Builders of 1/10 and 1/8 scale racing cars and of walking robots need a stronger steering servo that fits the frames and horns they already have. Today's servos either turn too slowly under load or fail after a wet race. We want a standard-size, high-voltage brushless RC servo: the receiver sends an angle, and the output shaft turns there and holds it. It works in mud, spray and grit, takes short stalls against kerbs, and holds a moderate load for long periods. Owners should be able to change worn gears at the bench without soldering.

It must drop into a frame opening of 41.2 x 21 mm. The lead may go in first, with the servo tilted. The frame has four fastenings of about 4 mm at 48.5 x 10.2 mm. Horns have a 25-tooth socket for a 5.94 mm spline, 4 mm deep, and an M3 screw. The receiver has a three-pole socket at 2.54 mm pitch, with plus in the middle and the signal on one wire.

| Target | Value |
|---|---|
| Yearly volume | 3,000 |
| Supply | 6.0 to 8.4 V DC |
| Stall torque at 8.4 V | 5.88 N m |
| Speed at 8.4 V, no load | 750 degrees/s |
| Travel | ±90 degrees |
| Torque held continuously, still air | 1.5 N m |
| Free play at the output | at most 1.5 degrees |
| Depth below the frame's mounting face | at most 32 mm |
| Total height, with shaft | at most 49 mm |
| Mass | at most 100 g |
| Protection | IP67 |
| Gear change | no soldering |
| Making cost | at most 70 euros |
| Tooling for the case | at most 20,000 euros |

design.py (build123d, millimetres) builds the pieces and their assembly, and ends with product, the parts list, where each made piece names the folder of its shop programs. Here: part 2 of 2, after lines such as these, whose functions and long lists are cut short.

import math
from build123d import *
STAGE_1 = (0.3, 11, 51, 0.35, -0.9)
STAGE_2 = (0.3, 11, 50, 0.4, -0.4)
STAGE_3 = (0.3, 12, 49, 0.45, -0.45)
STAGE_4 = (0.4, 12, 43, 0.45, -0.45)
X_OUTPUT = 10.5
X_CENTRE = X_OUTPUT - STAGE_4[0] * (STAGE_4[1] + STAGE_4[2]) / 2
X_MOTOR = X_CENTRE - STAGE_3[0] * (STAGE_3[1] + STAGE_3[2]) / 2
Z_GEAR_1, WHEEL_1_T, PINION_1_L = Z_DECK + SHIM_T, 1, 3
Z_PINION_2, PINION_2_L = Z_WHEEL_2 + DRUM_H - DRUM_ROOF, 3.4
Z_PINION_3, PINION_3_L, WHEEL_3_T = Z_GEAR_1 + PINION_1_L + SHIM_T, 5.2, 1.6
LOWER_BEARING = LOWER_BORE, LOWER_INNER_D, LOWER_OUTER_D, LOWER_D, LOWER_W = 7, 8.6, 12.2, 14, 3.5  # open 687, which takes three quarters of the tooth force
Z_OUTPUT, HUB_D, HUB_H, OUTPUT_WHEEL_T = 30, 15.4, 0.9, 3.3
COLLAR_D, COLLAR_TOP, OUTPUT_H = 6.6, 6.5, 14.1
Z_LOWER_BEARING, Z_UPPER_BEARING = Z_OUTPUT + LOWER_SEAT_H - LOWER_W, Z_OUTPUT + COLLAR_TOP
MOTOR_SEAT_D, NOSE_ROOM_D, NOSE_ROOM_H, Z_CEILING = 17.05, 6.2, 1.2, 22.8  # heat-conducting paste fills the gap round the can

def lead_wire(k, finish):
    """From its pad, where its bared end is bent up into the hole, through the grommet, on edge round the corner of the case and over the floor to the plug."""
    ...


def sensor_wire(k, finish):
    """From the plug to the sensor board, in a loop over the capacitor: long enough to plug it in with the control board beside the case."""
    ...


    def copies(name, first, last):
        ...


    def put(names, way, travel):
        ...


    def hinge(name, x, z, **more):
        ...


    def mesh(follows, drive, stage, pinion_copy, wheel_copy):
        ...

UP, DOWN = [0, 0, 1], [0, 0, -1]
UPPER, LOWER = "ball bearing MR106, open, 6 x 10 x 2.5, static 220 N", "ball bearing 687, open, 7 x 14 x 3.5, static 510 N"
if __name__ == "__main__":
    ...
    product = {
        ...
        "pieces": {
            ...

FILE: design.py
            "Lower bearing outer ring": {"bought": LOWER, "material": "bearing steel 100Cr6", "finish": "steel", "grams": 1.55},
            "Bearing inner ring": {"bought": UPPER, "material": "bearing steel 100Cr6", "finish": "steel", "grams": 0.2},
            "Bearing outer ring": {"bought": UPPER, "material": "bearing steel 100Cr6", "finish": "steel", "grams": 0.45},
            "Shaft ring": {"bought": "ORING 5.8x0.6", "material": "rubber NBR", "finish": "black rubber"},
            "Screw ring": {"bought": "ORING 1.8x0.5", "material": "rubber NBR", "finish": "black rubber"},
            "Case ring": {"bought": "O-ring, bore 34, cord 0.6, NBR", "material": "rubber NBR", "finish": "black rubber", "grams": 0.04},
            "Magnet": {"bought": "neodymium disc magnet 3 x 2, magnetised across", "material": "neodymium", "finish": "nickel", "grams": 0.11},
            "Motor screw": {"bought": "ISO7045 M1.6x5", "finish": "blackened steel"},
            "Sensor screw": {"bought": "ISO7045 M1.6x4"},
            "Board screw": {"bought": "ISO7045 M1.6x4"},
            "Bottom screw": {"bought": "ISO7045 M2x6", "finish": "blackened steel"},
            "Top screw": {"bought": "ISO4762 M2x12", "finish": "blackened steel"},
            "High-side transistor": {"bought": "P-channel MOSFET Si7617DN, 30 V 35 A", "material": "copper", "finish": "black plastic", "grams": 0.03},
            "Low-side transistor": {"bought": "N-channel MOSFET SiS454DN, 20 V 35 A", "material": "copper", "finish": "black plastic", "grams": 0.03},
            "Sensor socket": {"bought": "board socket JST BM03B-SRSS-TB, 3 poles, 1 A", "material": "PA6", "finish": "white plastic", "grams": 0.08},
            "Sensor plug": {"bought": "cable plug JST SHR-03V-S-B, 3 poles, 1 A", "material": "PA6", "finish": "white plastic", "grams": 0.04},
            "Thermal pad": {"bought": "self-adhesive thermal pad 10 x 11 x 1, 3 W/mK", "material": "silicone", "finish": "#7fa6c9 plastic", "grams": 0.3},
            "Lead plug": {"bought": "servo lead plug for 8.4 V DC supply and signal, 3 poles at 2.54, gold contacts, 3 A continuous", "material": "PA6", "finish": "black plastic", "grams": 0.5},
        },
        "bodies": {
            "case": ["Middle case-1"],
            "output": ["Output gear-1", "Lower bearing outer ring-1", "Bearing inner ring-1", "Shaft ring-1", "Magnet stem-1", "Magnet-1"],
            "gear 3": ["Gear 3 wheel-1", "Gear 3 pinion-1"],
            "gear 2": ["Gear 2 drum-1", "Gear 2 pinion-1"],
            "gear 1": ["Gear 1 wheel-1", "Gear 1 pinion-1"],
            "rotor": ["Motor rotor-1", "Motor pinion-1"],
        },
        "joins": [
            ["Motor pinion-1", "Motor rotor-1", "glue"],  # retaining compound
            ["Gear 1 pinion-1", "Gear 1 wheel-1", "press"],  # each wheel sits on its pinion's teeth, against a shoulder, with retaining compound
            ["Gear 2 pinion-1", "Gear 2 drum-1", "press"],
            ["Gear 3 pinion-1", "Gear 3 wheel-1", "press"],
            ["Deck bush-1", "Middle case-1", "press"],
            ["Centre bush-1", "Top cover-1", "press"],
            ["End bush-1", "Top cover-1", "press"],
            ["Lower bearing outer ring-1", "Output gear-1", "press"],
            ["Shaft ring-1", "Output gear-1", "press"],
            ["Case ring-2", "Middle case-1", "press"],
            *[[f"Screw ring-{k + 4}", f"Top screw-{k}", "press"] for k in range(1, 5)],  # these rings, the shaft ring and the case ring are only stretched on
            ["Magnet-1", "Magnet stem-1", "glue"],
            ["Magnet stem-1", "Output gear-1", "glue"],  # thread sealant, which locks the stem and shuts the horn screw's hole against water
            ["Centre pin-1", "Middle case-1", "rests"],  # both pins stand on the floors of their holes, and the top cover shuts them in
            ["End pin-1", "Middle case-1", "rests"],
            ["Sensor plug-1", "Sensor socket-1", "press"],
            ["Thermal pad-1", "Bottom cover-1", "glue"],
            *[[copy, "Control board-1", "solder"] for copy in ["Sensor socket-1", "Motor can-1", *copies("High-side transistor", 1, 3), *copies("Low-side transistor", 1, 3)]],
        ],
        "joints": [
            hinge("output", X_OUTPUT, Z_LOWER_BEARING + LOWER_W / 2, range=[-90, 90]),
            hinge("gear 3", X_CENTRE, Z_PINION_3 + PINION_3_L / 2),
            hinge("gear 2", X_MOTOR, Z_PINION_2 + PINION_2_L / 2),
            hinge("gear 1", X_CENTRE, Z_GEAR_1 + PINION_1_L / 2),
            hinge("rotor", X_MOTOR, Z_CEILING),
        ],
        "couples": [
            mesh("gear 3", "output", STAGE_4, "Gear 3 pinion-1", "Output gear-1"),
            mesh("gear 2", "gear 3", STAGE_3, "Gear 2 pinion-1", "Gear 3 wheel-1"),
            mesh("gear 1", "gear 2", STAGE_2, "Gear 1 pinion-1", "Gear 2 drum-1"),
            mesh("rotor", "gear 1", STAGE_1, "Motor pinion-1", "Gear 1 wheel-1"),
        ],
        # The controller's current limit is trimmed at the final test, up to 16 A: 28.3 mN m, times 308, is 5.88 N m down to 67 % efficiency. At 38,500 rpm 60 degrees take 0.08 s.
        # The rated torque is an estimate. It takes 3.6 A in the winding and 4 W, and warms the case by 37 K; the thermistor R6 lowers the limit when the motor gets hot.
        # At it the last teeth bear 390 MPa and the centre pin 310 MPa. Stall is four times that, a peak for few cycles: the lower bearing then takes 530 N and the upper one 195 N.
        "drives": [{"joint": "output", "by": ["Motor stator-1", "Motor rotor-1"], "rated": 1.5, "peak": 5.88, "speed": 750, "brake": False}],
        "tools": [{"on": "Output gear-1", "at": [X_OUTPUT, 0, Z_OUTPUT + OUTPUT_H], "payload_kg": 1}],
        # Supply: 6.0 to 8.4 V by the red and brown wires to J1; the orange wire carries the pulse or the serial bus. The bridges chop, so the lead carries less than the winding:
        # 0.5 A while the rated torque is held, and 6.5 to 8.5 A at stall, which the controller cuts back after 0.6 s.
        # 3.3 V, 30 mA: regulator U2, for the controller U1, the current amplifier U6, the thermistor, the Hall sensors and the angle sensor.
        # Motor: half bridges Q1 to Q6 (35 A) with gate drivers U3 to U5, behind the shunt R4; its three phase pins and five Hall pins are soldered into J2 and J3.
        # Angle sensor: three wires from the sensor board to the keyed socket J4. There is no brake, fan or stop button: taking the supply away stops it.
        "cables": [
            *[lead_wire(k, finish) for k, finish in ((-1, "#2a1c14 plastic"), (0, "red plastic"), (1, "orange plastic"))],
            *[sensor_wire(k, finish) for k, finish in ((-1, "black plastic"), (0, "white plastic"), (1, "red plastic"))],
        ],
        "order": [  # every screw goes in with thread locker, and teeth, pins and rings are greased
            {"put": ["Middle case-1"]},
            put(["Deck bush-1"], UP, 10),
            {"group": "motor", "steps": [{"put": ["Motor can-1", "Motor stator-1", "Motor rotor-1"]}, put(["Motor pinion-1"], UP, 5)]},
            put(["@motor"], DOWN, 30),
            put(copies("Motor screw", 1, 2), UP, 15),
            put(["Centre pin-1", "End pin-1"], UP, 15),
            {"group": "gear 1", "steps": [{"put": ["Gear 1 wheel-1"]}, put(["Gear 1 pinion-1"], UP, 5)]},
            put(["@gear 1"], UP, 12),
            put(["End shim-1"], UP, 12),
            {"group": "gear 2", "steps": [{"put": ["Gear 2 drum-1"]}, put(["Gear 2 pinion-1"], UP, 5)]},
            put(["@gear 2"], UP, 12),
            put(["Shim-1"], UP, 12),
            {"group": "stem", "steps": [{"put": ["Magnet stem-1"]}, put(["Magnet-1"], DOWN, 5)]},
            {"group": "output", "steps": [{"put": ["Output gear-1"]}, put(["Lower bearing inner ring-1", "Lower bearing outer ring-1"], DOWN, 5), put(["@stem"], DOWN, 12)]},
            put(["@output"], UP, 20),
            {"group": "gear 3", "steps": [{"put": ["Gear 3 wheel-1"]}, put(["Gear 3 pinion-1"], DOWN, 5)]},
            put(["@gear 3"], UP, 15),
            put(["Bearing inner ring-1", "Bearing outer ring-1"], UP, 10),
            put(["Shaft ring-1"], UP, 8),
            put(["Sensor board-1"], DOWN, 20),
            put(copies("Sensor screw", 1, 2), DOWN, 22),
            put(["Case ring-1"], DOWN, 8),
            {"group": "board", "steps": [{"put": ["Control board-1"]}, put(copies("High-side transistor", 1, 3) + copies("Low-side transistor", 1, 3), DOWN, 5),
                                         put(["Sensor socket-1"], UP, 5), put(["Sensor plug-1"], UP, 6)]},  # the plug hangs on the sensor's wires and goes in with the board beside the case
            put(["@board"], DOWN, 15),
            put(copies("Board screw", 1, 2), DOWN, 10),
            put(["Grommet-1"], DOWN, 8),  # it comes with the board: lead, grommet and plug are soldered to it and tested beforehand
            {"group": "bottom", "steps": [{"put": ["Bottom cover-1"]}, put(["Thermal pad-1"], UP, 8), put(copies("Screw ring", 1, 4), DOWN, 5)]},
            put(["@bottom"], DOWN, 10),
            put(copies("Bottom screw", 1, 4), DOWN, 12),
            put(["Case ring-2"], UP, 22),
            put(["Lead plug-1"], UP, 10),
            {"group": "top", "steps": [{"put": ["Top cover-1"]}, put(["Centre bush-1", "End bush-1"], DOWN, 14)]},
            put(["@top"], UP, 20),
            put(copies("Top screw", 1, 4), UP, 16),
            put(copies("Screw ring", 5, 8), UP, 14),
        ],
        "beside": ["Top cover-1", "Centre bush-1", "End bush-1", *copies("Top screw", 1, 4), *copies("Screw ring", 5, 8)],
        "show": [{"move": {"output": 90}, "seconds": 1.5}, {"move": {"output": -90}, "seconds": 2.5}, {"move": {"output": 30}, "seconds": 1.2}, {"move": {"output": 0}, "seconds": 0.8}],
        "spec": {"grams": 83, "volts": 8.4, "loads": [{"joint": "output", "newton_metres": 5.88}]},
    }
